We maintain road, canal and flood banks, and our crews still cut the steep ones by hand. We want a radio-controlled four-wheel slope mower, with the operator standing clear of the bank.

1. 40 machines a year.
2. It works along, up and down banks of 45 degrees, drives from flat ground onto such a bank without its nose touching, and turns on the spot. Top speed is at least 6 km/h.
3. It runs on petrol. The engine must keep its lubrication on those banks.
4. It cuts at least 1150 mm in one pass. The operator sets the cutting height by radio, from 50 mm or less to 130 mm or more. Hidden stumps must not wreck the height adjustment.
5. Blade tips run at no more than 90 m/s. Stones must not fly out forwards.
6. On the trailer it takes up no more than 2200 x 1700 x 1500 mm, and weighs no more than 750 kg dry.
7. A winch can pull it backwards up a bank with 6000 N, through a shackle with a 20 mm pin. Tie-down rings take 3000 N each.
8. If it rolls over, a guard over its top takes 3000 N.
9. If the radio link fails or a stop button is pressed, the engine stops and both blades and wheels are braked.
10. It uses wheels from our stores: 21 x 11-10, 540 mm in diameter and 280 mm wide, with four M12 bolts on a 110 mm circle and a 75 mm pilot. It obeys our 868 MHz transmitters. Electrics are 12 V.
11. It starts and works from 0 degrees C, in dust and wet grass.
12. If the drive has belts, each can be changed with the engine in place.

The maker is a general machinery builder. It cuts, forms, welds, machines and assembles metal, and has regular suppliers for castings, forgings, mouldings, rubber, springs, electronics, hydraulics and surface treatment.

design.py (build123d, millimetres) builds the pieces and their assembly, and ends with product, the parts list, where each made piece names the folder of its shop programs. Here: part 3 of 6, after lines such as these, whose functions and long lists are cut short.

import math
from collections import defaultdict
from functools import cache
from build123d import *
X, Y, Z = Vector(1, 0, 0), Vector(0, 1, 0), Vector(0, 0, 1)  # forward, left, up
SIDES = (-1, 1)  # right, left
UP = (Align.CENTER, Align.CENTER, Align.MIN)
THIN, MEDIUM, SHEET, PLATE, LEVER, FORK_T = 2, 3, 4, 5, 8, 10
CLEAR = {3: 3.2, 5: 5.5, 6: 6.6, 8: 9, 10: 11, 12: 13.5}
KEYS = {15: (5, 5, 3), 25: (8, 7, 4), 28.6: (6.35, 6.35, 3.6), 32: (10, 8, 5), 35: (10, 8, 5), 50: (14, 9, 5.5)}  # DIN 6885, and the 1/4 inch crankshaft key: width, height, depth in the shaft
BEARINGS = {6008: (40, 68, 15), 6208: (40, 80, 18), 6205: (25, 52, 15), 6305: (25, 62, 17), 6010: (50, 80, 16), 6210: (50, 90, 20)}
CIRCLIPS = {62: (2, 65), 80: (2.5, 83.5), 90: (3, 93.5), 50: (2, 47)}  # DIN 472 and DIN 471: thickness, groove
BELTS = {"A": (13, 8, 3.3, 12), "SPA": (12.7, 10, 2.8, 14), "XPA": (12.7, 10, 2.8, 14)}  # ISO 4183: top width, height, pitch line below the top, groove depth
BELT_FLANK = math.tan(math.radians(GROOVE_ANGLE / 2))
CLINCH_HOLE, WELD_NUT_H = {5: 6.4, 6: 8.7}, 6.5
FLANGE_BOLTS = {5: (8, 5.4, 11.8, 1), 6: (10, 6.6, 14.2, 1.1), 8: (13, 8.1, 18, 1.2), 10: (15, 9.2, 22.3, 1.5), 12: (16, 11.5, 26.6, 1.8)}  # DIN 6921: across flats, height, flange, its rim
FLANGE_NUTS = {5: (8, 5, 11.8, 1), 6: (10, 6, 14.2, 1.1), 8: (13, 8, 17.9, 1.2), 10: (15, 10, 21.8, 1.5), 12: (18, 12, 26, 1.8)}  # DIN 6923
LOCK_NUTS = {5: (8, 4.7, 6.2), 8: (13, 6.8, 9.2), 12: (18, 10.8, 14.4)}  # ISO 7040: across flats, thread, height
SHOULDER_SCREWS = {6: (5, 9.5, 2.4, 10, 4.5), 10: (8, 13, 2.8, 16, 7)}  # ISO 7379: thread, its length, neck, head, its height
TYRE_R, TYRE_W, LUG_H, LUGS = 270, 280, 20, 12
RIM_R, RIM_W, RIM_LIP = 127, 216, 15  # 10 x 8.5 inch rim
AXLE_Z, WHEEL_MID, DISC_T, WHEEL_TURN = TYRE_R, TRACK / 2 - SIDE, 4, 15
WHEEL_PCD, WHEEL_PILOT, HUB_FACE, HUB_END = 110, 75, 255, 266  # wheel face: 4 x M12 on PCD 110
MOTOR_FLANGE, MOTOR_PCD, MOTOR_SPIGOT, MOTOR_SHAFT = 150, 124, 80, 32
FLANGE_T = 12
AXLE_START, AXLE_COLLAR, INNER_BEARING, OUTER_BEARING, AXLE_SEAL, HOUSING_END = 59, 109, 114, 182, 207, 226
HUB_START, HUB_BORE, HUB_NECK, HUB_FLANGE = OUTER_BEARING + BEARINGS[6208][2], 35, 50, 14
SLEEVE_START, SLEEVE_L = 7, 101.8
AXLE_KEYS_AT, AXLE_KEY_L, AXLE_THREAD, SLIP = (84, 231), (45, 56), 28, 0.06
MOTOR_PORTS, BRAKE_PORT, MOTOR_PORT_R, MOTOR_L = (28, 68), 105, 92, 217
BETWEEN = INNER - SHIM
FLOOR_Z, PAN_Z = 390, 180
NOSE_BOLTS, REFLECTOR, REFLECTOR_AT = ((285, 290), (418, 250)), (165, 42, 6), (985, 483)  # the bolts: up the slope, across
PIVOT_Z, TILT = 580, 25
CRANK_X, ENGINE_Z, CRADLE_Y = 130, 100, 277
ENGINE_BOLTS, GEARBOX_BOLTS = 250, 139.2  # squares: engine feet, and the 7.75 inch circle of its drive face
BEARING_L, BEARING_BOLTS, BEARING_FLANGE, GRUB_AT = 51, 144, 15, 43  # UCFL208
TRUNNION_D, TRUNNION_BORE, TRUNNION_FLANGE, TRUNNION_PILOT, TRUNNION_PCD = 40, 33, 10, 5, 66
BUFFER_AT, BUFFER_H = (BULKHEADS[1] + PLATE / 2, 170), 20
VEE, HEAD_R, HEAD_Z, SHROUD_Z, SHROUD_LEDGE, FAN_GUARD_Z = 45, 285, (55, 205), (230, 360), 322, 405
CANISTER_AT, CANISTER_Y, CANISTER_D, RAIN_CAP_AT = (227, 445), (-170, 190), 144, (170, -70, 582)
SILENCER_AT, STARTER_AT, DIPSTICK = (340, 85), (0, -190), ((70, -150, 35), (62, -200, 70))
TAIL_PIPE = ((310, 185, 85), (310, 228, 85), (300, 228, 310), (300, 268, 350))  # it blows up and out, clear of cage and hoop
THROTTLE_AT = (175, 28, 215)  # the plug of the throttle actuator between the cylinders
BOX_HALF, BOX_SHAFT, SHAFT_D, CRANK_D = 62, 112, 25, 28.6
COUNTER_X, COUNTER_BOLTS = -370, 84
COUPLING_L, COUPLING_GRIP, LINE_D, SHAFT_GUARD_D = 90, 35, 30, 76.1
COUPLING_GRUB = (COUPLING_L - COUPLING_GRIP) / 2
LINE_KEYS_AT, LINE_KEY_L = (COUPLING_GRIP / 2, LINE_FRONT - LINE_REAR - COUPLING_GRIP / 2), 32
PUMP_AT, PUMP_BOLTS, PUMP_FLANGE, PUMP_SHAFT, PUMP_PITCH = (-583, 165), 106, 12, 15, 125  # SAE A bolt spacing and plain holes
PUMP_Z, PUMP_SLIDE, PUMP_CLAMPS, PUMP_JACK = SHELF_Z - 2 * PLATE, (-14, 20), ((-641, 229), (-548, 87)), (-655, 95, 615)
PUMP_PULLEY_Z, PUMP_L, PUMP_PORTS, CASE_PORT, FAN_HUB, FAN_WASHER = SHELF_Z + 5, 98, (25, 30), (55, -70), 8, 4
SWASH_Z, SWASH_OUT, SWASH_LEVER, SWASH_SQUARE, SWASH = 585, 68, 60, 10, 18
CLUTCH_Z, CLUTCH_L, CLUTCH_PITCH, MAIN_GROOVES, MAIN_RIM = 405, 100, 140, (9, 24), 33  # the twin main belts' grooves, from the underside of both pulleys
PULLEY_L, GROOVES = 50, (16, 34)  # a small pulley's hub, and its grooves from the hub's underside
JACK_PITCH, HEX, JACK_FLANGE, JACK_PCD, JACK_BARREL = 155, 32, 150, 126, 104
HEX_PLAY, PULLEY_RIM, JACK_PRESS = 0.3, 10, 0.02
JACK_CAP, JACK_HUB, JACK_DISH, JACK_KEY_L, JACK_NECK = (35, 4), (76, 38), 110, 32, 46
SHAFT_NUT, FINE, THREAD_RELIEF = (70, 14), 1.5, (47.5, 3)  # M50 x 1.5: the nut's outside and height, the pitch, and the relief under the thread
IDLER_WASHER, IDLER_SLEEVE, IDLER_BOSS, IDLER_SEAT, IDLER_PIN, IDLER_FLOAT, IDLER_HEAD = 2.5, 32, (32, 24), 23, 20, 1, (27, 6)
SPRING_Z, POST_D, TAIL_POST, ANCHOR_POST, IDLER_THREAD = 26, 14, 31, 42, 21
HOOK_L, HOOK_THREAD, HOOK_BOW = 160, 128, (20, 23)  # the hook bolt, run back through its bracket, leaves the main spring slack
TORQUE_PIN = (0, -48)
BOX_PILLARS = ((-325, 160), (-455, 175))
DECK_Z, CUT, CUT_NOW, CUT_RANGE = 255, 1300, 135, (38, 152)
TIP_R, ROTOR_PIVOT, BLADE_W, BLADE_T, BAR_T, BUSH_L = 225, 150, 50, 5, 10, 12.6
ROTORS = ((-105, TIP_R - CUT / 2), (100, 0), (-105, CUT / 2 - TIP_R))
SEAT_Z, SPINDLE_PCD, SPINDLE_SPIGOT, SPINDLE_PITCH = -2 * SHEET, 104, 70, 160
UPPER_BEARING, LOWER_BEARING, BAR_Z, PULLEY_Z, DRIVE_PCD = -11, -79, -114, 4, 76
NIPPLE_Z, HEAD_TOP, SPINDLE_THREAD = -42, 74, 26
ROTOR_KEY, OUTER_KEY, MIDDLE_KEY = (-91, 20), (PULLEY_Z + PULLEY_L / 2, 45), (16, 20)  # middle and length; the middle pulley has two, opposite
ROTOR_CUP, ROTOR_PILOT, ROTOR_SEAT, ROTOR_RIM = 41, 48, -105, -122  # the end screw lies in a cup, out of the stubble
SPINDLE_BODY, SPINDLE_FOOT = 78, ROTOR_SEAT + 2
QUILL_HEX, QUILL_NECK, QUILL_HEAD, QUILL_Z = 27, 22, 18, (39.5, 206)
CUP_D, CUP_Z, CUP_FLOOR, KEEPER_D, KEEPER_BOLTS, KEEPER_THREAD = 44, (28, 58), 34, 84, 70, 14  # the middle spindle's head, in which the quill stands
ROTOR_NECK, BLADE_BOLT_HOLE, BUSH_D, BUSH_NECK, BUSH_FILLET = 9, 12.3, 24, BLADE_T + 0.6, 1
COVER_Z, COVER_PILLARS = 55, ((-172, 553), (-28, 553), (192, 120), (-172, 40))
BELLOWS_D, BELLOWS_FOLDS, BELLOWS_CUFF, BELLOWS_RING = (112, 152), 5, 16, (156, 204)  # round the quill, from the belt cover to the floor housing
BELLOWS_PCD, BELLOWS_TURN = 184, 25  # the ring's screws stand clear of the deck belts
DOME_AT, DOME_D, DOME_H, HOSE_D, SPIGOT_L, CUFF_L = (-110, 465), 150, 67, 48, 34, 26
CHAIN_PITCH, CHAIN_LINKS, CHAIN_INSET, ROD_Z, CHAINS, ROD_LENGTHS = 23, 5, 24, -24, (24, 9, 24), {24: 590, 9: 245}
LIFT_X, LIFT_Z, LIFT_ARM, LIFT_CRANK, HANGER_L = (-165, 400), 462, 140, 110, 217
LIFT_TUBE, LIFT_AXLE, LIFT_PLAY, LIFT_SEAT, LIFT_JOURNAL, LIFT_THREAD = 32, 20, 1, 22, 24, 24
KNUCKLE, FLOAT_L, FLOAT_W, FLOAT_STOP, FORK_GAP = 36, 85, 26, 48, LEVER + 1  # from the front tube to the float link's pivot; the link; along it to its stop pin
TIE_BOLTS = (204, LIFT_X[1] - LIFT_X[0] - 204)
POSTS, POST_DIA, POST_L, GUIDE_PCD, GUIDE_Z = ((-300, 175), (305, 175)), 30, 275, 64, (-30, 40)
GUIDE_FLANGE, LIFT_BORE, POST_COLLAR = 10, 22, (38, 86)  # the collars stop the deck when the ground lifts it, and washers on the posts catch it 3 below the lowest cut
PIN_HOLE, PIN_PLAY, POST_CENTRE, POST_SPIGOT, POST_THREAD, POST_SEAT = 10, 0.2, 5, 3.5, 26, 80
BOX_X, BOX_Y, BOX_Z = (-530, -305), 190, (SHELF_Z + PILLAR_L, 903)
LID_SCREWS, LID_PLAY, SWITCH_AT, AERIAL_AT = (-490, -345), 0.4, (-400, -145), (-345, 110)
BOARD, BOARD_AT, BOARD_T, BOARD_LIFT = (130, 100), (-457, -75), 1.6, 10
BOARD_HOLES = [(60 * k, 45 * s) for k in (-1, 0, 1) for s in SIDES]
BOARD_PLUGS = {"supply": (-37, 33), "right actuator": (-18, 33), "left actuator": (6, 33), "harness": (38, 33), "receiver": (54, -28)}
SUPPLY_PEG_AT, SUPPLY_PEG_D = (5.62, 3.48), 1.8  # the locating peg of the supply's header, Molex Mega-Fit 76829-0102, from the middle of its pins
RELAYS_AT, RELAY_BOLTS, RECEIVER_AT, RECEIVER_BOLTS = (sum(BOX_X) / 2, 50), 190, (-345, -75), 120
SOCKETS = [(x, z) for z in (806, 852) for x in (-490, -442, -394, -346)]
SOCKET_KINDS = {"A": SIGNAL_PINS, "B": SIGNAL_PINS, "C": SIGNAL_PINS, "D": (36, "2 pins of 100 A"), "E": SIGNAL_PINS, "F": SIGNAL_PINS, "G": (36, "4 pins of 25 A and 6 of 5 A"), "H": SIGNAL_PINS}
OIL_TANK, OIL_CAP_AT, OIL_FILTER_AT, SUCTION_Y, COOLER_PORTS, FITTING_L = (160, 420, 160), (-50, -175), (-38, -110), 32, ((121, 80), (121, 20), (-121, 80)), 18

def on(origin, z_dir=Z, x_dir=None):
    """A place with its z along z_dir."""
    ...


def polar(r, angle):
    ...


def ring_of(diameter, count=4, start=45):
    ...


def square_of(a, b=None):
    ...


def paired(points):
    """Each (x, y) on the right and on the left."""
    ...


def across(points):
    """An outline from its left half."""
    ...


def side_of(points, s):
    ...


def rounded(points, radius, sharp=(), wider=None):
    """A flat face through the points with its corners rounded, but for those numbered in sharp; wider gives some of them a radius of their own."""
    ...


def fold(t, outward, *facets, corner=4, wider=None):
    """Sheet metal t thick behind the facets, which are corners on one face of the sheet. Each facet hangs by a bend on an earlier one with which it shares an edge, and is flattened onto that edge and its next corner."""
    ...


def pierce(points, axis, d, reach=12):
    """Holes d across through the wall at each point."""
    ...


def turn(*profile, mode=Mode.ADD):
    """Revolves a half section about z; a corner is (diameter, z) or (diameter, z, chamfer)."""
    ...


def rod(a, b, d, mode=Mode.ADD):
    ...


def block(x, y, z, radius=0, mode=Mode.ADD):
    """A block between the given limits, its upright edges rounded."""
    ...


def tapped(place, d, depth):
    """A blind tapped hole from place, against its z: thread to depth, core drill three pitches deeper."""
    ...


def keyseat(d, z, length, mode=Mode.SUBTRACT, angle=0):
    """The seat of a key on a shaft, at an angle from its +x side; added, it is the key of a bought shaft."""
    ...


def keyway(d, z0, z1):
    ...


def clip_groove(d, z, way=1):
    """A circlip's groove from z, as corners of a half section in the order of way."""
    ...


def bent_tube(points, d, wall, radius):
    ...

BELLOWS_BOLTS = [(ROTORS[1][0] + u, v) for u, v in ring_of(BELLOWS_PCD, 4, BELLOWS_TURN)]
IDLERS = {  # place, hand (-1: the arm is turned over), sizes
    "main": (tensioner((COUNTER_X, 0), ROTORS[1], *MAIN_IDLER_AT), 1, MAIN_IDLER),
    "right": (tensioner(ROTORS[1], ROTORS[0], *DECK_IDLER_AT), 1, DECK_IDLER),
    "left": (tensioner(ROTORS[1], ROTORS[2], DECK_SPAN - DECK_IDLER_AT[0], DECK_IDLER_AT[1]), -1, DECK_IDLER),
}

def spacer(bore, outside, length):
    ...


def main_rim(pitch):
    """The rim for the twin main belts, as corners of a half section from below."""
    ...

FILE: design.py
@cache
def make_belt_cover(s):  # in halves, which come off sideways with the deck let down; the cooling air leaves under their skirts
    top = [(x, y, COVER_Z) for x, y in ((222, 0.5), (222, 190), (0, 580), (-200, 580), (-200, 0.5))]
    facets = []
    for a, b in zip(top, top[1:]):
        along = (Vector(b) - Vector(a)).normalized()
        out, flare = along.cross(Z) * 28 + Z * (2.5 - COVER_Z), lambda p: along * (8 if p[1] > 1 else 0)
        facets.append([a, b, tuple(Vector(b) + out + flare(b)), tuple(Vector(a) + out - flare(a))])
    with BuildPart() as cover:
        add(fold(THIN, Z, *[side_of(f, s) for f in (top, *facets)], corner=1))
        with BuildSketch(Plane.XY.offset(COVER_Z)):
            with Locations((DOME_AT[0], s * DOME_AT[1])):
                Circle(DOME_D / 2 - 8)
            with Locations(ROTORS[1]):
                Circle(KEEPER_D / 2 + 6)
            with Locations(*[p for p in BELLOWS_BOLTS if p[1] * s > 0]):
                Circle(CLINCH_HOLE[6] / 2)
            with Locations(*[(x, s * y) for x, y in COVER_PILLARS]):
                Circle(CLEAR[8] / 2)
        extrude(amount=-THIN, mode=Mode.SUBTRACT)
    return cover.part


@cache
def make_bellows_ring():
    with BuildPart() as ring:
        Cylinder(BELLOWS_RING[1] / 2, THIN, align=UP)
        Hole(BELLOWS_RING[0] / 2)
        with Locations(*ring_of(BELLOWS_PCD, 4, BELLOWS_TURN)):
            Hole(CLEAR[6] / 2)
    return ring.part


def tube(d, wall, length):
    with BuildPart() as piece:
        Cylinder(d / 2, length, align=UP)
        Hole(d / 2 - wall)
    return piece.part


@cache
def make_dome_wall():
    return tube(DOME_D, MEDIUM, DOME_H)


@cache
def make_dome_lid():
    return tube(DOME_D, (DOME_D - HOSE_D) / 2 + THIN, MEDIUM)


@cache
def make_hose_spigot():
    return tube(HOSE_D, THIN, SPIGOT_L)

@cache
def make_spindle_housing():
    foot, under = LOWER_BEARING - 7, SEAT_Z - FLANGE_T
    with BuildPart() as housing:
        turn((62, foot, 1), (SPINDLE_BODY, foot, 1), (SPINDLE_BODY, under), (128, under, 1), (128, SEAT_Z, 1), (SPINDLE_SPIGOT, SEAT_Z), (SPINDLE_SPIGOT, PULLEY_Z, 1), (52, PULLEY_Z, 1),
             (52, LOWER_BEARING + BEARINGS[6305][2], 0.5), (62, LOWER_BEARING + BEARINGS[6305][2]), *clip_groove(62, LOWER_BEARING, -1))
        with Locations(*ring_of(SPINDLE_PCD)):
            Hole(8 / 2)  # M8
        rod((20, 0, NIPPLE_Z), (45, 0, NIPPLE_Z), 6, Mode.SUBTRACT)  # M6, grease nipple
    return housing.part


def spindle(*head):
    """A spindle under the corners of its head."""
    with BuildPart() as shaft:
        turn((0, SPINDLE_FOOT), (SHAFT_D, SPINDLE_FOOT, 1), (SHAFT_D, head[0][1]), *head)
        keyseat(SHAFT_D, *ROTOR_KEY)
        tapped(on((0, 0, SPINDLE_FOOT), -Z), 10, SPINDLE_THREAD)
    return shaft.part


@cache
def make_middle_spindle():
    low, top = CUP_Z
    with BuildPart() as shaft:
        add(spindle((CUP_D, low, 0.5), (CUP_D, top, 0.5), (QUILL_HEX, top, 1), (QUILL_HEX, CUP_FLOOR), (0, CUP_FLOOR)))
        hexagon(QUILL_HEX + HEX_PLAY, QUILL_Z[0], top, Mode.SUBTRACT)
        for angle in (0, 180):
            keyseat(SHAFT_D, *MIDDLE_KEY, angle=angle)
    return shaft.part


@cache
def make_outer_spindle():  # turned from hexagon bar, which stays as its head
    with BuildPart() as shaft:
        add(spindle((40, PULLEY_Z + PULLEY_L), (40, HEAD_TOP, 4), (0, HEAD_TOP)))
        hexagon(HEX, SPINDLE_FOOT, HEAD_TOP, Mode.INTERSECT)
        keyseat(SHAFT_D, *OUTER_KEY)
    return shaft.part


QUILL_CORNERS, QUILL_TAPER = QUILL_HEX + 5, 12


@cache
def make_quill():  # each short head rocks by a degree in its socket, so deck and floor may stand 2 mm out of line
    (low, top), d = QUILL_Z, QUILL_CORNERS
    with BuildPart() as quill:
        turn((0, low), (d, low, 1.5), (d, low + QUILL_HEAD), (QUILL_NECK, low + QUILL_HEAD), (QUILL_NECK, top - QUILL_HEAD - QUILL_TAPER), (d, top - QUILL_HEAD), (d, top, 1.5), (POST_CENTRE, top), (0, top - POST_CENTRE / 2))
        hexagon(QUILL_HEX, low, top, Mode.INTERSECT)
    return quill.part


@cache
def make_quill_keeper():  # two face each other; with them off, the quill is pushed up and the belts pass under it
    with BuildPart() as keeper:
        with BuildSketch():
            Circle(KEEPER_D / 2)
            with Locations((0, -KEEPER_D / 2)):
                SlotCenterToCenter(KEEPER_D, QUILL_NECK + 2, rotation=90, mode=Mode.SUBTRACT)
            with GridLocations(KEEPER_BOLTS, 0, 2, 1):
                Circle(CLEAR[6] / 2, mode=Mode.SUBTRACT)
        extrude(amount=THIN)
    return keeper.part


@cache
def make_spindle_spacer():
    return spacer(25.5, 33, UPPER_BEARING - LOWER_BEARING - BEARINGS[6305][2])


@cache
def make_rotor_hub():
    face, back = BAR_Z + BAR_T, LOWER_BEARING - ROTOR_NECK
    with BuildPart() as hub:
        turn((SHAFT_D, ROTOR_SEAT, 0.5), (ROTOR_CUP, ROTOR_SEAT), (ROTOR_CUP, ROTOR_RIM, 0.5), (ROTOR_PILOT, ROTOR_RIM, 1), (ROTOR_PILOT, face), (100, face, 1), (100, back, 1), (36, back), (36, LOWER_BEARING, 0.5), (SHAFT_D, LOWER_BEARING, 0.5))
        keyway(SHAFT_D, ROTOR_SEAT, LOWER_BEARING)
        with Locations(*ring_of(DRIVE_PCD)):
            Hole(10 / 2)  # M10
    return hub.part


@cache
def make_carrier_bar():
    end = ROTOR_PIVOT + 26
    with BuildPart() as bar:
        extrude(rounded(across([(-end, 26), (-50, 46), (50, 46), (end, 26)]), 20), BAR_T, dir=Z)
        Hole(ROTOR_PILOT / 2 + 0.15)
        with Locations(*ring_of(DRIVE_PCD)):
            Hole(CLEAR[10] / 2)
        with GridLocations(2 * ROTOR_PIVOT, 0, 2, 1):
            Hole(BLADE_BOLT_HOLE / 2)
    return bar.part


BLADE_TIP, BLADE_EDGE, BLADE_BEVEL, BLADE_HOLE = math.sqrt(TIP_R**2 - (BLADE_W / 2 - 5) ** 2) - ROTOR_PIVOT, 0.5, 25, BUSH_D + 0.3


@cache
def make_blade():  # origin at its pivot; both edges cut
    half, run = BLADE_W / 2, (BLADE_T - BLADE_EDGE) / math.tan(math.radians(BLADE_BEVEL))
    with BuildPart() as blade:
        extrude(rounded(across([(-26, 12), (-14, half), (BLADE_TIP, half)]), 4), BLADE_T, dir=Z)
        with Locations(Rot(180, 0, 0)):
            CounterSinkHole(BLADE_HOLE / 2, BLADE_HOLE / 2 + BUSH_FILLET, counter_sink_angle=90)  # clears the bush's fillet
        for s in SIDES:
            extrude(Face(Wire.make_polygon([(-30, s * half, BLADE_EDGE), (-30, s * half, BLADE_T), (-30, s * (half - run), BLADE_T)])), 120, dir=X, mode=Mode.SUBTRACT)
    return blade.part


BUSH_BORE, BUSH_FLANGE, BUSH_BEVEL, BUSH_SINK = 12.5, 40, 3, 27  # the countersink takes an M12 head to ISO 10642


@cache
def make_blade_bush():  # hangs under the bar; stones glance off its bevel
    with BuildPart() as bush:
        turn((BUSH_BORE, 0, 0.3), (BUSH_D, 0, 0.3), (BUSH_D, -BUSH_NECK), (BUSH_FLANGE, -BUSH_NECK, 0.3), (BUSH_FLANGE, -BUSH_L, BUSH_BEVEL), (BUSH_SINK, -BUSH_L), (BUSH_BORE, (BUSH_SINK - BUSH_BORE) / 2 - BUSH_L))
        fillet(bush.edges().filter_by(GeomType.CIRCLE).filter_by_position(Axis.Z, -BUSH_NECK - 0.1, -BUSH_NECK + 0.1).sort_by(SortBy.RADIUS)[0], BUSH_FILLET)
    return bush.part



LIFT_L = 2 * (BETWEEN - LIFT_PLAY)


@cache
def make_lift_tube():
    with BuildPart() as piece:
        bore, far = LIFT_BORE, LIFT_L - LIFT_SEAT
        turn((23, 0, 0.5), (LIFT_TUBE, 0), (LIFT_TUBE, LIFT_L), (23, LIFT_L, 0.5), (23, far), (bore, far), (bore, LIFT_SEAT), (23, LIFT_SEAT))
    return piece.part


@cache
def make_lift_axle():
    with BuildPart() as axle:
        journal, far = LIFT_AXLE - SLIP, 2 * BETWEEN - LIFT_JOURNAL
        turn((0, 0), (journal, 0, 1), (journal, LIFT_JOURNAL), (LIFT_AXLE, LIFT_JOURNAL), (LIFT_AXLE, far), (journal, far), (journal, 2 * BETWEEN, 1), (0, 2 * BETWEEN))
        tapped(Pos(0, 0, 2 * BETWEEN), 10, LIFT_THREAD)
        tapped(Rot(180, 0, 0), 10, LIFT_THREAD)
    return axle.part


def lift_lever(length, hole):
    with BuildPart() as lever:
        extrude(rounded(across([(-26, 26), (20, 26), (length - 20, 14), (length + 14, 14)]), 22), LEVER, dir=Z)
        Hole(LIFT_TUBE / 2 + 0.2)
        with Locations((length, 0)):
            Hole(hole / 2)
    return lever.part


@cache
def make_lift_arm():
    return lift_lever(LIFT_ARM, 8)  # M8


@cache
def make_tie_crank():
    return lift_lever(LIFT_CRANK, 8)  # M8


# The float link lies in the fork of two push cranks, with its tip where a plain crank would have its pin. Its knuckle leads toward the actuator.
KNUCKLE_AT = Vector(polar(KNUCKLE, -math.degrees(math.acos((KNUCKLE**2 + LIFT_CRANK**2 - FLOAT_L**2) / (2 * KNUCKLE * LIFT_CRANK)))))
FLOAT_PLACE = on(KNUCKLE_AT, Z, X * LIFT_CRANK - KNUCKLE_AT)
FORK_PINS = [tuple((FLOAT_PLACE * Pos(p)).position)[:2] for p in ((0, 0), (FLOAT_STOP, (FLOAT_W + PIN_HOLE) / 2))]  # knuckle and stop


@cache
def make_push_crank():
    with BuildPart() as lever:
        extrude(Face(belt_line([((0, 0), 26), *[(pin, 14) for pin in FORK_PINS]])), FORK_T, dir=Z)
        Hole(LIFT_TUBE / 2 + 0.2)
        with Locations(*FORK_PINS):
            Hole((PIN_HOLE + PIN_PLAY) / 2)
    return lever.part


@cache
def make_float_link():  # origin at its knuckle; the deck's weight holds it on the stop pin; when the ground lifts the deck it folds away, and the actuator takes no load
    with BuildPart() as link:
        with BuildSketch(), Locations((FLOAT_L / 2, 0)):
            SlotCenterToCenter(FLOAT_L, FLOAT_W)
            with GridLocations(FLOAT_L, 0, 2, 1):
                Circle((PIN_HOLE + PIN_PLAY) / 2, mode=Mode.SUBTRACT)
        extrude(amount=LEVER)
    return link.part


@cache
def make_hanger():
    with BuildPart() as hanger:
        with BuildSketch():
            with Locations((HANGER_L / 2, 0)):
                SlotCenterToCenter(HANGER_L, 28)
                with GridLocations(HANGER_L, 0, 2, 1):
                    Circle((PIN_HOLE + PIN_PLAY) / 2, mode=Mode.SUBTRACT)
        extrude(amount=LEVER)
    return hanger.part


@cache
def make_tie_bar():  # two overlap; their slots set the deck level
    with BuildPart() as bar:
        with BuildSketch():
            with Locations(((TIE_BOLTS[1] + 10) / 2, 0)):
                SlotCenterToCenter(TIE_BOLTS[1] + 10, 26)
            Circle((PIN_HOLE + PIN_PLAY) / 2, mode=Mode.SUBTRACT)
            with Locations((TIE_BOLTS[0], 0)):
                Circle(CLEAR[8] / 2, mode=Mode.SUBTRACT)
            with Locations((TIE_BOLTS[1], 0)):
                SlotCenterToCenter(14, CLEAR[8], mode=Mode.SUBTRACT)
        extrude(amount=LEVER)
    return bar.part


@cache
def make_guide():  # origin on the floor's top face
    low, high = GUIDE_Z
    with BuildPart() as guide:
        turn((34, low, 0.5), (46, low, 0.5), (46, 0), (80, 0, 0.5), (80, GUIDE_FLANGE, 0.5), (46, GUIDE_FLANGE), (46, high, 0.5), (34, high, 0.5))
        with Locations(*ring_of(GUIDE_PCD, 3, 0)):
            Hole(6 / 2)  # M6
    return guide.part


# ======== Control box ========


def box_shell(x, y, base, rim, outward):
    """A floor at base with four walls to rim."""
    # The corner seams are welded shut and ground; they are drawn as they leave the brake
    floor = across([(x[0], y, base), (x[1], y, base)])
    walls = []
    for a, b in zip(floor, floor[1:] + floor[:1]):
        along = (Vector(b) - Vector(a)).normalized() * (THIN + 0.2)
        rise = Z * (rim - base)
        walls.append([a, b, *[tuple(p) for p in (Vector(b) - along + rise.normalized() * 9, Vector(b) - along + rise, Vector(a) + along + rise, Vector(a) + along + rise.normalized() * 9)]])
    return fold(THIN, outward, floor, *walls, corner=1)


LID_SCREW_Z = BOX_Z[1] - 14
MODULE_BOLTS = [(RELAYS_AT[0] + s * RELAY_BOLTS / 2, RELAYS_AT[1]) for s in SIDES] + [(RECEIVER_AT[0], RECEIVER_AT[1] + s * RECEIVER_BOLTS / 2) for s in SIDES]
BOARD_POSTS = [(BOARD_AT[0] + u, BOARD_AT[1] + v) for u, v in BOARD_HOLES]


@cache
def make_control_box():
    with BuildPart() as box:
        add(box_shell(BOX_X, BOX_Y, *BOX_Z, -Z))
        floor = lambda points: [(x, y, BOX_Z[0]) for x, y in points]
        pierce(floor(paired(BOX_PILLARS)), Z, CLEAR[8], 3)
        pierce(floor(MODULE_BOLTS), Z, CLINCH_HOLE[5], 3)
        pierce(floor(BOARD_POSTS), Z, 4.2, 3)
        for (x, z), (d, _) in zip(SOCKETS, SOCKET_KINDS.values()):
            pierce([(x, BOX_Y, z)], Y, d + 0.3, 3)
        pierce([(x, s * BOX_Y, LID_SCREW_Z) for s in SIDES for x in LID_SCREWS], Y, CLINCH_HOLE[5], 3)
    return box.part


GASKET_T, GASKET_FREE = 4, 6
LID_Z, LID_OVER = BOX_Z[1] + GASKET_T + THIN, THIN + LID_PLAY


@cache
def make_box_lid():
    with BuildPart() as lid:
        add(box_shell((BOX_X[0] - LID_OVER, BOX_X[1] + LID_OVER), BOX_Y + LID_OVER, LID_Z, LID_SCREW_Z - 10, Z))
        pierce([(*SWITCH_AT, LID_Z)], Z, 22.3, 3)
        pierce([(*AERIAL_AT, LID_Z)], Z, 12.3, 3)
        pierce([(x, s * BOX_Y, LID_SCREW_Z) for s in SIDES for x in LID_SCREWS], Y, CLEAR[5], 3)
    return lid.part


@cache
def make_board():
    with BuildPart() as board:
        with BuildSketch():
            Rectangle(*BOARD)
            with Locations(BOARD_HOLES):
                Circle(CLEAR[3] / 2, mode=Mode.SUBTRACT)
            with Locations(Vector(BOARD_PLUGS["supply"]) + Vector(SUPPLY_PEG_AT)):
                Circle(SUPPLY_PEG_D / 2, mode=Mode.SUBTRACT)
        extrude(amount=BOARD_T)
    return board.part


# ======== Standard parts ========


def hexagon(across_flats, z0, z1, mode=Mode.ADD, start=0):
    """A hexagon with its corners turned off, as on a bolt's head."""
    corners = across_flats / math.cos(math.radians(30))
    prism = Solid.extrude(Face(Wire.make_polygon([(*polar(corners / 2, start + 60 * k), z0) for k in range(6)])), Z * (z1 - z0))
    add(prism if mode != Mode.ADD else prism & Solid.make_cone(across_flats / 2 + 1.7 * (z1 - z0), across_flats / 2 - 0.1, z1 - z0, Plane.XY.offset(z0)), mode=mode)


@cache
def make_bolt(d, length):
    flats, high, flange, rim = FLANGE_BOLTS[d]
    with BuildPart() as bolt:
        turn((0, -length), (d, -length, 0.6), (d, 0), (flange, 0), (flange, rim), (flats - 1, 2 * rim), (0, 2 * rim))
        hexagon(flats, rim, high)
    return bolt.part


@cache
def make_nut(d):
    flats, high, flange, rim = FLANGE_NUTS[d]
    with BuildPart() as nut:
        turn((0, 0), (flange, 0), (flange, rim), (flats - 1, 2 * rim), (0, 2 * rim))
        hexagon(flats, rim, high)
        Hole(d / 2)
    return nut.part


@cache
def make_lock_nut(d):
    flats, thread, high = LOCK_NUTS[d]
    with BuildPart() as nut:
        hexagon(flats, 0, thread)
        turn((0, thread), (0.94 * flats, thread), (0.8 * flats, high), (0, high))
        Hole(d / 2)
    return nut.part


@cache
def make_jam_nut():
    with BuildPart() as nut:
        hexagon(13, 0, 4)
        Hole(8 / 2)
    return nut.part


@cache
def make_shoulder_screw(d, length):
    thread, long, neck, head, high = SHOULDER_SCREWS[d]
    with BuildPart() as screw:
        turn((0, -long), (thread, -long, 0.5), (thread, -neck), (0.78 * thread, -neck), (0.78 * thread, 0), (d, 0, 0.2), (d, length), (head, length), (head, length + high, 0.5), (0, length + high))
        hexagon(d / 2, length + 0.4 * high, length + high, Mode.SUBTRACT)
    return screw.part


@cache
def make_cap_screw(d, length, head, high):
    with BuildPart() as screw:
        turn((0, -length), (d, -length, 0.06 * d), (d, 0), (head, 0), (head, high, 0.09 * d), (0, high))
        hexagon(0.8 * d, 0.45 * high, high, Mode.SUBTRACT)
    return screw.part


@cache
def make_blade_screw():  # ISO 10642 M12 x 40
    with BuildPart() as screw:
        turn((0, -40), (12, -40, 1.2), (12, -7.44), (26.88, 0), (0, 0))
        hexagon(8, -4.3, 0, Mode.SUBTRACT)
    return screw.part


@cache
def make_clinch_nut(d):
    body, high = {5: (8.7, 2), 6: (11, 4)}[d]
    with BuildPart() as nut:
        turn((d, -0.9), (CLINCH_HOLE[d], -0.9), (CLINCH_HOLE[d], 0), (body, 0), (body, high), (d, high))
    return nut.part


@cache
def make_weld_nut(d):  # DIN 928
    with BuildPart() as nut:
        block((-7, 7), (-7, 7), (0, WELD_NUT_H), 1.5)
        Hole(d / 2)
    return nut.part


@cache
def make_shaft_nut():
    d, high = SHAFT_NUT
    with BuildPart() as nut:
        turn((50, 0), (d, 0, 2), (d, 0.7 * high, 0.5), (d - 8, 0.7 * high), (d - 8, high, 2), (50, high))
        with PolarLocations(d / 2, 4):
            Box(7, 7, 2 * high, mode=Mode.SUBTRACT)
    return nut.part


@cache
def make_hook_bolt():  # origin where the spring bears on its hook
    wide, high = HOOK_BOW
    return bent_tube([(0, 0, -17), (0, 0, high), (wide, 0, high), (wide, 0, 0), (HOOK_L, 0, 0)], 8, 0, 8)


@cache
def make_standoff():
    return tube(4.2, 0.6, BOARD_LIFT)


@cache
def make_threaded_rod(length):
    with BuildPart() as piece:
        turn((0, 0), (8, 0), (8, -length, 0.6), (0, -length))
    return piece.part


@cache
def make_key(d, length):
    with BuildPart() as key:
        with BuildSketch():
            SlotOverall(length, KEYS[d][0])
        extrude(amount=KEYS[d][1])
    return key.part


def track(d, z, play=0):
    """The row of balls that locates a turning part in its unit, as corners of a half section from below."""
    return [(d, z - 3 - play), (d + 5, z - 3 - play), (d + 5, z + 3 + play), (d, z + 3 + play)]


@cache
def make_inner_ring(number):
    bore, outside, width = BEARINGS[number]
    with BuildPart() as ring:
        land = bore + 0.32 * (outside - bore)
        turn((bore, 0, 0.5), (land, 0), *track(land, width / 2), (land, width), (bore, width, 0.5))
    return ring.part


@cache
def make_outer_ring(number):
    bore, outside, width = BEARINGS[number]
    lip, land = bore + 0.32 * (outside - bore) + 0.2, bore + 0.72 * (outside - bore)
    with BuildPart() as ring:
        turn((lip, 0.6), (land, 0.6), (land, 0), (outside, 0, 0.5), (outside, width, 0.5), (land, width), (land, width - 0.6), (lip, width - 0.6), *track(lip, width / 2, 0.1)[::-1])
    return ring.part


@cache
def make_circlip(d):
    t, floor = CIRCLIPS[d]
    way = 1 if floor > d else -1  # in a bore, on a shaft
    with BuildPart() as clip:
        with BuildSketch():
            Circle(floor / 2)
            with Locations((0, -0.9 * way)):
                Circle(floor / 2 - way * (2 + d / 25), mode=Mode.SUBTRACT if way > 0 else Mode.ADD)
            if way < 0:
                Circle(floor / 2, mode=Mode.SUBTRACT)
            Rectangle(8, d, align=(Align.CENTER, Align.MAX), mode=Mode.SUBTRACT)
        extrude(amount=t)
    return clip.part


@cache
def make_axle_seal():
    with BuildPart() as seal:
        turn((80.3, 0), (80.3, 8), (HUB_NECK, 8), (HUB_NECK + 2, 6), (HUB_NECK, 2), (HUB_NECK + 5, 0.5), (HUB_NECK + 7, 6), (75, 6), (75, 0))
    return seal.part


@cache
def make_bush(bore, outside):  # tight in its seat and free on its shaft by as much
    return tube(outside + 0.06, (outside - bore) / 2, bore)


@cache
def make_bearing_housing():  # UCFL208
    with BuildPart() as housing:
        with BuildSketch():
            Circle(50)
            with GridLocations(BEARING_BOLTS, 0, 2, 1):
                Circle(15.5)
            Polygon(*across([(-78.6, 14), (-24, 43.9), (24, 43.9), (78.6, 14)])[::-1], align=None)
        extrude(amount=BEARING_FLANGE)
        turn((0, BEARING_FLANGE), (96, BEARING_FLANGE), (92, 36), (74, 36), (74, 31), (0, 31))
        Hole(26)
        with GridLocations(BEARING_BOLTS, 0, 2, 1):
            Hole(8)
        rod((0, 40, 26), (0, 58, 26), 6)  # grease nipple
    return housing.part


@cache
def make_bearing_insert():
    with BuildPart() as ring:
        turn((TRUNNION_D, 2, 0.5), (51.8, 2, 0.6), (51.8, BEARING_L, 0.6), (TRUNNION_D, BEARING_L, 0.5))
        rod((0, 0, GRUB_AT), (30, 0, GRUB_AT), 8, Mode.SUBTRACT)
    return ring.part


@cache
def make_grub_screw():
    with BuildPart() as screw:
        turn((0, -8), (8, -8, 1.2), (8, 0, 0.6), (0, 0))
        hexagon(4, -4, 0, Mode.SUBTRACT)
    return screw.part


@cache
def make_grease_nipple():
    with BuildPart() as nipple:
        turn((0, -5.5), (6, -5.5, 0.5), (6, 3), (4.5, 3), (4.5, 6), (6.5, 8), (3.5, 10.5), (0, 10.5))
        hexagon(7, 0, 3)
    return nipple.part


@cache
def make_buffer():
    with BuildPart() as buffer:
        turn((0, -BUFFER_H), (30, -BUFFER_H, 2), (30, 0), (8, 0), (8, 20, 0.6), (0, 20))
    return buffer.part


@cache
def make_star_knob():
    with BuildPart() as knob:
        turn((0, -16), (6, -16, 0.5), (6, 0), (12, 0), (14, 10), (32, 11), (32, 21, 2.5), (0, 21))
        with PolarLocations(18, 6):
            Hole(5)
    return knob.part


@cache
def make_chain():
    wire, pitch, half = 6, 24, 7.5
    with BuildPart() as link:
        with BuildLine(Plane.XZ) as path:
            side = (pitch + wire) / 2 - half
            Line((-half, -side), (-half, side))
            ThreePointArc((-half, side), (0, side + half), (half, side))
            Line((half, side), (half, -side))
            ThreePointArc((half, -side), (0, -side - half), (-half, -side))
        with BuildSketch(Plane.XY.offset(-side)), Locations((-half, 0)):
            RegularPolygon(wire / 2, 8)
        sweep(path=path.wire())
    return Part([Pos(0, 0, -pitch / 2 - k * (pitch - 0.02)) * Rot(0, 0, 90 * k) * link.part.solid() for k in range(CHAIN_LINKS)])


def belt_line(wheels):
    """The pitch line round (centre, radius) wheels, anticlockwise; a negative radius runs on the belt's back."""
    runs = []
    for (a, ra), (b, rb) in zip(wheels, wheels[1:] + wheels[:1]):
        span = Vector(b) - Vector(a)
        out = span.normalized().rotate(Axis.Z, -math.degrees(math.acos((ra - rb) / span.length)))
        runs.append(Edge.make_line(Vector(a) + out * ra, Vector(b) + out * rb))
    return Wire([edge for run, after in zip(runs, runs[1:] + runs[:1]) for edge in (run, Edge.make_tangent_arc(run @ 1, run % 1, after @ 0))])


def belt(section, wheels):
    top, high, above, _ = BELTS[section]
    line, low = belt_line(wheels), top / 2 - high * BELT_FLANK
    with BuildPart() as piece:
        with BuildSketch(Plane(line @ 0, x_dir=(line % 0).cross(Z), z_dir=line % 0)) as cut:
            Polygon((above, -top / 2), (above, top / 2), (above - high, low), (above - high, -low), align=None)
        sweep(cut.sketch, path=line)
    return piece.part


def idled(a, pitch_a, b, pitch_b, idler, section):
    return [(a, pitch_a / 2), (b, pitch_b / 2), (IDLERS[idler][0].position, -IDLERS[idler][2]["d"] / 2 - BELTS[section][2])]


MAIN_WHEELS = idled((COUNTER_X, 0), CLUTCH_PITCH, ROTORS[1], JACK_PITCH, "main", "SPA")
DECK_WHEELS = idled(ROTORS[1], SPINDLE_PITCH, ROTORS[0], SPINDLE_PITCH, "right", "A")
PUMP_WHEELS = [((0, 0), PUMP_PITCH / 2), ((math.dist(PUMP_AT, (COUNTER_X, 0)), 0), PUMP_PITCH / 2)]


@cache
def make_main_belt():
    return belt("SPA", MAIN_WHEELS)


@cache
def make_deck_belt():
    return belt("A", DECK_WHEELS)


@cache
def make_pump_belt():
    return belt("XPA", PUMP_WHEELS)


@cache
def make_idler_pulley(d):  # origin on the arm's top face
    with BuildPart() as wheel:
        turn((20.2, 5), (40, 5), (40, 17), (d - 6, 17), (d - 6, 1.2), (d, 1.2, 0.5), (d, 38.2, 0.5), (d - 6, 38.2), (d - 6, 20), (40, 20), (40, 30), (20.2, 30))
    return wheel.part


@cache
def make_idler_sleeve():
    return tube(20, 5.9, IDLER_SLEEVE)


@cache
def make_spring_post(length):
    return tube(POST_D, 2.8, length)


@cache
def make_washer(bore, outside, t):
    return tube(outside, (outside - bore) / 2, t)


@cache
def make_sleeve_cap():
    d, high = JACK_CAP
    with BuildPart() as cap:
        turn((d - 4, 0), (d + 0.2, 0, 0.5), (d + 0.2, high), (0, high), (0, high - 1.5), (d - 4, high - 1.5))
    return cap.part


BELLOWS_H = FLOOR_Z - SHEET - FLANGE_T - DECK_Z - COVER_Z


@cache
def make_bellows():  # origin on the belt cover; a worm-drive clip holds its cuff under the floor housing's flange
    (root, crest), cuff, wall = BELLOWS_D, BELLOWS_H - BELLOWS_CUFF, 1.5
    folds = [(crest if k % 2 else root, THIN + wall + (cuff - THIN - wall) * k / (2 * BELLOWS_FOLDS)) for k in range(2 * BELLOWS_FOLDS + 1)]
    with BuildPart() as bellows:
        turn((root - 4, 0), (BELLOWS_RING[1], 0), (BELLOWS_RING[1], THIN), (root, THIN), *folds, (JACK_BARREL + 4, cuff + 2), (JACK_BARREL + 4, BELLOWS_H),
             (JACK_BARREL, BELLOWS_H), (JACK_BARREL, cuff + 2), *[(d - 4 - 4 * (d == crest), z) for d, z in reversed(folds)])
        with Locations(*ring_of(BELLOWS_PCD, 4, BELLOWS_TURN)):
            Hole(CLEAR[6] / 2)
        add(Pos(0, 0, cuff + 4) * tube(JACK_BARREL + 6, 2, 9))
        rod((JACK_BARREL / 2 + 6, -12, cuff + 8.5), (JACK_BARREL / 2 + 6, 12, cuff + 8.5), 8)
    return bellows.part


@cache
def make_reflector():
    long, wide, t = REFLECTOR
    with BuildPart() as plate:
        block((-long / 2, long / 2), (-wide / 2, wide / 2), (0, t), 4)
        fillet(plate.edges().group_by(Axis.Z)[-1], 2)
    return plate.part


# ======== Bought units ========


@cache
def make_tyre():  # about z; the same tyre runs on both sides
    bead, half, crown = RIM_W / 2, TYRE_W / 2, TYRE_R - LUG_H
    section = lambda rows, radius: rounded([(r, 0, z) for r, z in rows + [(r, -z) for r, z in reversed(rows)]], radius, sharp=(0, 1, 2 * len(rows) - 2, 2 * len(rows) - 1))
    ring = lambda face: Solid.revolve(face, 360, Axis.Z)
    tread = ring(section([(180, half - 9), (200, half - 9), (TYRE_R - 16, half - 11), (TYRE_R, 45)], 22))
    bar = Face(Wire.make_polygon([(170, y, z) for y, z in ((82, -14), (58, -18), (-12, 55), (-66, half + 2), (-30, half + 2), (10, 72))]))
    cleat = tread & Solid.extrude(bar, X * 110)
    with BuildPart() as tyre:
        add(ring(section([(RIM_R, bead), (RIM_R + RIM_LIP, bead), (172, half + 1), (crown - 12, half - 1), (crown, 45)], 60)))
        add([(Rot(0, 0, 180 * k / LUGS + 4) * (cleat.mirror(Plane.XY) if k % 2 else cleat)).mirror(Plane.XY) for k in range(2 * LUGS)])
        add(ring(section([(RIM_R - 1, bead - 12), (RIM_R + RIM_LIP + 3, bead - 12), (176, half - 9), (crown - 21, half - 10), (crown - 9, 45)], 52)), mode=Mode.SUBTRACT)
    return tyre.part


@cache
def make_rim():  # about z from the middle of the wheel
    d, bead, t, face = 2 * RIM_R, RIM_W / 2, 2.5, HUB_FACE - WHEEL_MID
    well, lip = d - 28, d + 2 * RIM_LIP
    half = [(well, 56), (d, 76), (d, bead), (lip, bead), (lip + 2, bead + 7), (lip - 4, bead + 7), (lip - 5, bead + t), (d - 2 * t, bead + t), (d - 2 * t, 77), (well - 2 * t, 57)]
    disc = [(well - 2 * t, face - 14 + DISC_T), (160, face + DISC_T), (WHEEL_PILOT + 0.3, face + DISC_T), (WHEEL_PILOT + 0.3, face), (158, face), (well - 2 * t, face - 14)]
    with BuildPart() as rim:
        turn(*half, *disc, *[(dia, -z) for dia, z in reversed(half)])
        with Locations(*ring_of(WHEEL_PCD)):
            Hole(CLEAR[12] / 2)
        rod((RIM_R - 9, 0, 66), (RIM_R - 30, 0, 92), 9)  # valve
    return rim.part


def fitting(at, way, flats=22):
    """A hose union on a bought unit, with the hose's swivel nut; 22 across flats is G 3/8 or M18, 32 is G 3/4 and 41 is G 1."""
    add(on(at, way) * Solid.extrude(Face(Wire.make_polygon([(*polar(flats / math.sqrt(3), 60 * k), -2) for k in range(6)])), Z * (FITTING_L + 2)))


@cache
def make_wheel_motor():  # on an axle's axis, ports toward +x
    face, back = -PLATE, -PLATE - 15
    with BuildPart() as motor:
        turn((0, -MOTOR_L), (96, -MOTOR_L, 3), (96, -202), (110, -202, 2), (110, -162), (104, -162), (104, -115), (110, -115), (110, back), (MOTOR_FLANGE, back, 1), (MOTOR_FLANGE, face), (MOTOR_SPIGOT, face), (MOTOR_SPIGOT, 5, 1),
             (40.2, 5), *track(40.2, -20, 0.1)[::-1], (40.2, -60), (0, -60))
        block((40, MOTOR_PORT_R - FITTING_L), (-24, 24), (face - BRAKE_PORT - 12, back + 1), 5)
        for z, flats in (*[(z, 22) for z in MOTOR_PORTS], (BRAKE_PORT, 12)):
            fitting((MOTOR_PORT_R - FITTING_L, 0, face - z), X, flats)
        for x, y in ring_of(MOTOR_PCD, 4, 0):
            rod((x, y, face), (x, y, back), 10, Mode.SUBTRACT)
    return motor.part

@cache
def make_motor_shaft():
    with BuildPart() as shaft:
        turn((0, -59), (40, -59), *track(40, -20), (40, SLEEVE_START), (MOTOR_SHAFT, SLEEVE_START), (MOTOR_SHAFT, AXLE_START - 2, 1), (0, AXLE_START - 2))
        keyseat(MOTOR_SHAFT, (SLEEVE_START + AXLE_START - 2) / 2, AXLE_KEY_L[0], Mode.ADD)
    return shaft.part


def bank(s):
    """A cylinder of the engine lies along x."""
    return Rot(0, 0, s * VEE)


ENGINE_HOLES = [p for side in (ENGINE_BOLTS, GEARBOX_BOLTS) for p in square_of(side)]


@cache
def make_engine_block():
    low, high = HEAD_Z
    with BuildPart() as barrel:
        block((90, HEAD_R - 40), (-52, 52), (low + 22, high - 22), 10)
        for k in range(8):
            block((140 + 12 * k, 144 + 12 * k), (-72, 72), (low + 3, high - 3))  # cooling fins
        block((HEAD_R - 50, HEAD_R), (-75, 75), HEAD_Z, 4)
    with BuildPart() as engine:
        block((-150, 170), (-160, 160), (0, 48), 35)
        turn((0, 48), (290, 48), (280, SHROUD_Z[0]), (0, SHROUD_Z[0]))
        add([bank(s) * barrel.part for s in SIDES])
        with Locations(*[bank(s) * Pos(188, s * 72.5, high - 58) for s in SIDES]):
            Box(100, 2, 108)  # baffles over the fins
        x, y = STARTER_AT
        rod((x, y, 80), (x, y, SHROUD_Z[0] - 2), 78)
        block((x - 30, x + 30), (y, -120), (SHROUD_Z[0] - 40, SHROUD_Z[0] - 2))
        rod((x + 52, y - 14, 110), (x + 52, y - 14, 200), 44)  # starter solenoid
        rod((0, 120, 110), (0, 232, 110), 78)  # oil filter
        rod(*DIPSTICK, 22)
        x, y, z = THROTTLE_AT
        block((120, x + 25), (-y, y), (z - 40, z + 12), 6)  # throttle actuator on the governor's bracket
        rod((x + 10, 0, z - 20), (x + 70, 0, z - 20), 30)  # choke solenoid
        Hole(CRANK_D / 2 + 0.1)
        for u, v in ENGINE_HOLES:
            rod((u, v, 0), (u, v, 26), 10, Mode.SUBTRACT)
    return engine.part


@cache
def make_dipstick_cap():
    return screw_cap(34)


@cache
def make_crankshaft():
    with BuildPart() as crank:
        turn((0, -70), (CRANK_D, -70, 1), (CRANK_D, SHROUD_Z[0] + 10), (250, SHROUD_Z[0] + 10), (250, 300), (200, 300), (200, SHROUD_Z[1] + 8), (236, SHROUD_Z[1] + 8), (215, SHROUD_Z[1] + 24), (0, SHROUD_Z[1] + 30))
        keyseat(CRANK_D, -38, 50, Mode.ADD)
    return crank.part


@cache
def make_shroud():
    (low, high), lobe = SHROUD_Z, (Vector(130, 225), Vector(235, 125))
    outline = rounded(across([(x, y, low) for x, y, *_ in ((-190, 80), (-90, 190), (70, 190), *lobe, (235, 40))]), 110)
    with BuildPart() as shroud:
        extrude(Face(outline.outer_wire().offset_2d(-4)), high - low, dir=Z)
        fillet(shroud.edges().group_by(Axis.Z)[-1], 18)
        extrude(outline, SHROUD_LEDGE - low, dir=Z)
        for s in SIDES:
            a, b = (Vector(p.X, s * p.Y, low + 45) for p in lobe)
            cover = on((a + b) / 2, (a - b).cross(Z) * s, b - a)
            with Locations(cover):
                Box(68, 64, 4)  # clean-out cover
            with Locations(cover * Pos(-20, 0), cover * Pos(20, 0), on((10, s * 190, low + 50), Y * s)):
                Cylinder(5.5, 12)  # screw heads
        turn((0, low), (266, low), (266, high - 6), (226, high - 6), (226, high), (0, high), mode=Mode.SUBTRACT)
        for d in (300, 250, 200, 150, 100):  # guard over the fan
            turn((d - 26, FAN_GUARD_Z - 8), (d, FAN_GUARD_Z - 8), (d, FAN_GUARD_Z), (d - 26, FAN_GUARD_Z))
        for k in range(4):
            x, y = polar(142, 45 + 90 * k)
            rod((x, y, high - 2), (x, y, FAN_GUARD_Z - 2), 12)
            rod((x, y, FAN_GUARD_Z - 2), (x, y, FAN_GUARD_Z + 5), 10)  # screw head
            rod((0.25 * x, 0.25 * y, FAN_GUARD_Z - 4), (x, y, FAN_GUARD_Z - 4), 6)
    return shroud.part


@cache
def make_valve_cover():  # z out from the cylinder head
    with BuildPart() as cover:
        block((-70, 70), (-70, 70), (0, 5), 14)
        block((-58, 58), (-62, 62), (5, 35), 26)
        fillet(cover.edges().group_by(Axis.Z)[-1], 10)
        for x, y in square_of(118):
            rod((x, y, 5), (x, y, 11), 10)
    return cover.part


@cache
def make_air_cleaner():
    (x, z), (right, left), (cap_x, cap_y, cap_z) = CANISTER_AT, CANISTER_Y, RAIN_CAP_AT
    with BuildPart() as drum:
        turn((0, 0), (60, 0), (64, 8), (CANISTER_D, 8, 9), (CANISTER_D, 62), (CANISTER_D + 8, 62), (CANISTER_D + 8, 76), (CANISTER_D, 76), (CANISTER_D, left - right - 30, 8), (58, left - right - 30), (58, left - right), (0, left - right))
    with BuildPart() as cap:
        revolve(rounded([(0, 0, 0), (70, 0, 0), (70, 0, 44), (0, 0, 54)], 26, sharp=(0, 1, 3)), Axis.Z)
    with BuildPart() as cleaner:
        add(on((x, right, z), Y) * drum.part)
        add(Pos(cap_x, cap_y, cap_z) * cap.part)
        rod((cap_x + 15, cap_y, z + 10), (cap_x + 15, cap_y, cap_z + 5), 56)
        rod((cap_x + 15, cap_y, cap_z - 22), (cap_x + 15, cap_y, cap_z - 12), 61)  # the rain cap's clamp
        for y in (-60, 60):
            block((x - 45, x - 20), (y - 15, y + 15), (SHROUD_Z[1], z - 30))
            rod((x, y - 12, z), (x, y + 12, z), CANISTER_D + 4)  # strap
        for u, v in ring_of(CANISTER_D + 6, 2, 110):
            rod((x + u, right + 36, z + v), (x + u, right + 88, z + v), 12)  # the end cap's latches
        rod((x - 30, 110, SHROUD_Z[1]), (x - 30, 110, z), 30)  # to the carburettor
    return cleaner.part


@cache
def make_silencer():
    x, z = SILENCER_AT
    with BuildPart() as drum:
        turn((0, -190), (100, -190, 8), (100, 190, 2), (0, 190))
    with BuildPart() as silencer:
        add(on((x, 0, z), Y) * drum.part)
        add(bent_tube(TAIL_PIPE, 32, 1.5, 30))
        for s in SIDES:
            rod(*[(bank(s) * Pos(HEAD_R - 25, -s * out, z + 6)).position for out in (75, 215)], 32)
    return silencer.part


BEVEL = [(50, 25.5), (76, 38.5)]  # the pitch cone of a mitre gear


def shaft_room(d, start, end):
    """The room of a shaft in a gearbox's wall."""
    with BuildPart() as room:
        turn((0, start), (d + 0.2, start), *track(d + 0.2, BOX_HALF - 8, 0.1), (d + 0.2, end), (0, end))
    return room.part


def gearbox(toward):
    """A bevel gearbox about its centre, with a level shaft toward x."""
    with BuildPart() as box:
        block((-BOX_HALF, BOX_HALF), (-BOX_HALF, BOX_HALF), (-BOX_HALF, BOX_HALF), 12)
        rod((0, 0, 0), (toward * (BOX_SHAFT - COUPLING_GRIP - 3), 0, 0), 72)
        Box(90, 90, 90, mode=Mode.SUBTRACT)
        add(on((0, 0, 0), X * toward) * shaft_room(SHAFT_D, 0, BOX_SHAFT), mode=Mode.SUBTRACT)
    return box.part


@cache
def make_engine_gearbox():
    top = ENGINE_Z - PLATE
    with BuildPart() as box:
        add(gearbox(-1))
        rod((0, 0, BOX_HALF), (0, 0, top), 100)
        block((-85, 85), (-85, 85), (top - 10, top), 14)
        add(shaft_room(45, 0, top), mode=Mode.SUBTRACT)
        pierce([(u, v, top) for u, v in square_of(GEARBOX_BOLTS)], Z, CLEAR[10])
    return box.part


@cache
def make_gearbox_sleeve():
    top = ENGINE_Z - PLATE - 1
    with BuildPart() as sleeve:
        turn((0, BEVEL[0][1]), *BEVEL, (45, 42), *track(45, BOX_HALF - 8), (45, top), (CRANK_D, top, 1), (CRANK_D, 28), (0, 28))
        keyway(CRANK_D, 34, top)
    return sleeve.part


@cache
def make_gearbox_shaft():
    seat = BOX_SHAFT - COUPLING_GRIP
    with BuildPart() as shaft:
        turn((0, BEVEL[0][1]), *BEVEL, (SHAFT_D, 42), *track(SHAFT_D, BOX_HALF - 8), (SHAFT_D, seat - 2.5), (32, seat - 2.5), (32, seat), (SHAFT_D, seat), (SHAFT_D, BOX_SHAFT, 1), (0, BOX_SHAFT))
        keyseat(SHAFT_D, BOX_SHAFT - COUPLING_GRIP / 2, LINE_KEY_L, Mode.ADD)
    return shaft.part


@cache
def make_counter_gearbox():
    with BuildPart() as box:
        add(gearbox(1))
        add(shaft_room(36, -BOX_HALF, BOX_HALF), mode=Mode.SUBTRACT)
        for u, v in square_of(COUNTER_BOLTS):
            rod((u, v, BOX_HALF), (u, v, BOX_HALF - 16), 10, Mode.SUBTRACT)
        rod((*TORQUE_PIN, -BOX_HALF), (*TORQUE_PIN, 20 - BOX_HALF), 10, Mode.SUBTRACT)
    return box.part


@cache
def make_countershaft():  # about the gearbox's centre; its gear lies below, so that the rotors turn clockwise and the grass draws their end screws tight
    low, high = CLUTCH_Z - PIVOT_Z, PUMP_PULLEY_Z - PIVOT_Z
    top = high + PULLEY_L - 2
    with BuildPart() as shaft:
        turn((0, low + 3), (CRANK_D, low + 3, 1), (CRANK_D, low + CLUTCH_L), (36, low + CLUTCH_L), (36, -42), *[(d, -z) for d, z in reversed(BEVEL)], (30, -BEVEL[0][1]), (30, 45), (36, 45), *track(36, BOX_HALF - 8), (36, high), (SHAFT_D, high), (SHAFT_D, top, 1), (0, top))
        keyseat(SHAFT_D, high + PULLEY_L / 2, 32, Mode.ADD)
        keyseat(CRANK_D, low + CLUTCH_L / 2, 70, Mode.ADD)
        tapped(Pos(0, 0, top), 10, 24)
        tapped(on((0, 0, low + 3), -Z), 10, 24)
    return shaft.part


@cache
def make_coupling_hub():  # origin in the middle of the coupling
    gap = COUPLING_L / 2 - COUPLING_GRIP
    with BuildPart() as hub:
        turn((SHAFT_D, gap), (65, gap), (65, COUPLING_L / 2, 1.5), (SHAFT_D, COUPLING_L / 2, 1))
        keyway(SHAFT_D, gap, COUPLING_L / 2)
        add(jaws(30, 2 - gap, gap))
        rod((0, 0, COUPLING_GRUB), (0, 40, COUPLING_GRUB), 8, Mode.SUBTRACT)
    return hub.part


def jaws(start, z0, z1):
    section = Face(Wire.make_polygon([(18, 0, z0), (32.5, 0, z0), (32.5, 0, z1), (18, 0, z1)]))
    return [Rot(0, 0, start - 18 + 120 * k) * Solid.revolve(section, 36, Axis.Z) for k in range(3)]


@cache
def make_coupling_spider():
    gap = COUPLING_L / 2 - COUPLING_GRIP
    with BuildPart() as spider:
        Cylinder(32, 2 * gap)
        add(jaws(30, -gap, gap) + jaws(-30, -gap, gap), mode=Mode.SUBTRACT)
    return spider.part


@cache
def make_clutch_rotor():
    with BuildPart() as clutch:
        turn((CRANK_D, 0, 1), *main_rim(CLUTCH_PITCH), (70, MAIN_RIM), (70, 36), (158, 36), (158, 44), (152, 44), (152, 66), (44, 66), *track(44, 80), (44, CLUTCH_L), (CRANK_D, CLUTCH_L, 1))
        keyway(CRANK_D, 0, CLUTCH_L)
    return clutch.part


@cache
def make_clutch_coil():
    top = PIVOT_Z - BOX_HALF - CLUTCH_Z - 2
    with BuildPart() as coil:
        turn((44.2, 66.5), (140, 66.5), (140, CLUTCH_L - 4, 3), (44.2, CLUTCH_L - 4), *track(44.2, 80, 0.1)[::-1])
        x, y = TORQUE_PIN
        block((x - 18, x + 18), (y - 14, y + 18), (CLUTCH_L - 5, top), 4)
        block((x - 9.5, x + 9.5), (y - 25, y + 11), (top - 10, top), mode=Mode.SUBTRACT)  # the torque screw's head stands loose in this fork
    return coil.part


@cache
def make_pump():  # origin on its flange, the swash shaft toward -y
    swash = SWASH_Z - PUMP_Z
    with BuildPart() as pump:
        extrude(rounded(across([(-48, 24), (-15, 68), (15, 68), (48, 24)]), 14), PUMP_FLANGE, dir=-Z)
        block((-50, 50), (-55, 55), (-PUMP_L, -26), 14)
        rod((0, 0, 0), (0, 0, -30), 80)
        rod((0, 0, swash), (0, 1 - SWASH_OUT, swash), 34)
        for x, y in square_of(2 * PUMP_PORTS[0], 2 * PUMP_PORTS[1]):
            fitting((x, y, -PUMP_L), -Z, 32 if (x, y) == PUMP_PORTS else 22)  # the large one is the charge pump's inlet
        fitting((0, *CASE_PORT), Y, 17)
        rod((0, 0, 0), (0, 0, -30), 22.2, Mode.SUBTRACT)
        rod((0, -25, swash), (0, -SWASH_OUT, swash), 16.2, Mode.SUBTRACT)
        for y in SIDES:
            rod((0, y * PUMP_BOLTS / 2, 0), (0, y * PUMP_BOLTS / 2, -PUMP_FLANGE), CLEAR[10], Mode.SUBTRACT)
    return pump.part


@cache
def make_pump_shaft():
    seat = PUMP_PULLEY_Z - PUMP_Z
    top = seat + PULLEY_L + FAN_HUB - 1
    with BuildPart() as shaft:
        turn((0, -29), (22, -29), (22, seat), (PUMP_SHAFT, seat), (PUMP_SHAFT, top, 0.5), (0, top))
        keyseat(PUMP_SHAFT, top - 26, 50, Mode.ADD)
        tapped(Pos(0, 0, top), 6, 16)
    return shaft.part


@cache
def make_swash_shaft():  # origin at its shoulder
    with BuildPart() as shaft:
        turn((0, 26 - SWASH_OUT), (16, 26 - SWASH_OUT), (16, 0), (0, 0))
        Box(SWASH_SQUARE, SWASH_SQUARE, PLATE - 0.5, align=UP)
        tapped(Pos(0, 0, PLATE - 0.5), 6, 14)
    return shaft.part


@cache
def make_fan():  # moulded on a keyed steel hub
    with BuildPart() as vane:
        with Locations(Pos(48, 0, 18) * Rot(-35, 0, 0)):
            Box(50, 42, 2)
    with BuildPart() as fan:
        turn((PUMP_SHAFT, 0), (40, 0), (64, 6), (64, 33), (58, 33), (58, FAN_HUB), (PUMP_SHAFT, FAN_HUB))
        keyway(PUMP_SHAFT, 0, FAN_HUB)
        add([Rot(0, 0, 45 * k) * vane.part for k in range(8)])
    return fan.part


def clevis(size, back, way):
    """A slotted eye round a pin along y, its stem toward way on z."""
    half, throat = size["eye"] / 2, size["throat"]
    extrude(rounded([(x, -half, way * z) for x, z in ((-0.85 * half, -0.85 * half), (0.85 * half, -0.85 * half), (0.85 * half, back), (-0.85 * half, back))], 0.7 * half, sharp=(2, 3)), 2 * half, dir=Y)
    Box(4 * half, size["slot"], 2 * throat, mode=Mode.SUBTRACT)
    pierce([(0, 0, 0)], Y, size["pin"] + PIN_PLAY, size["eye"])
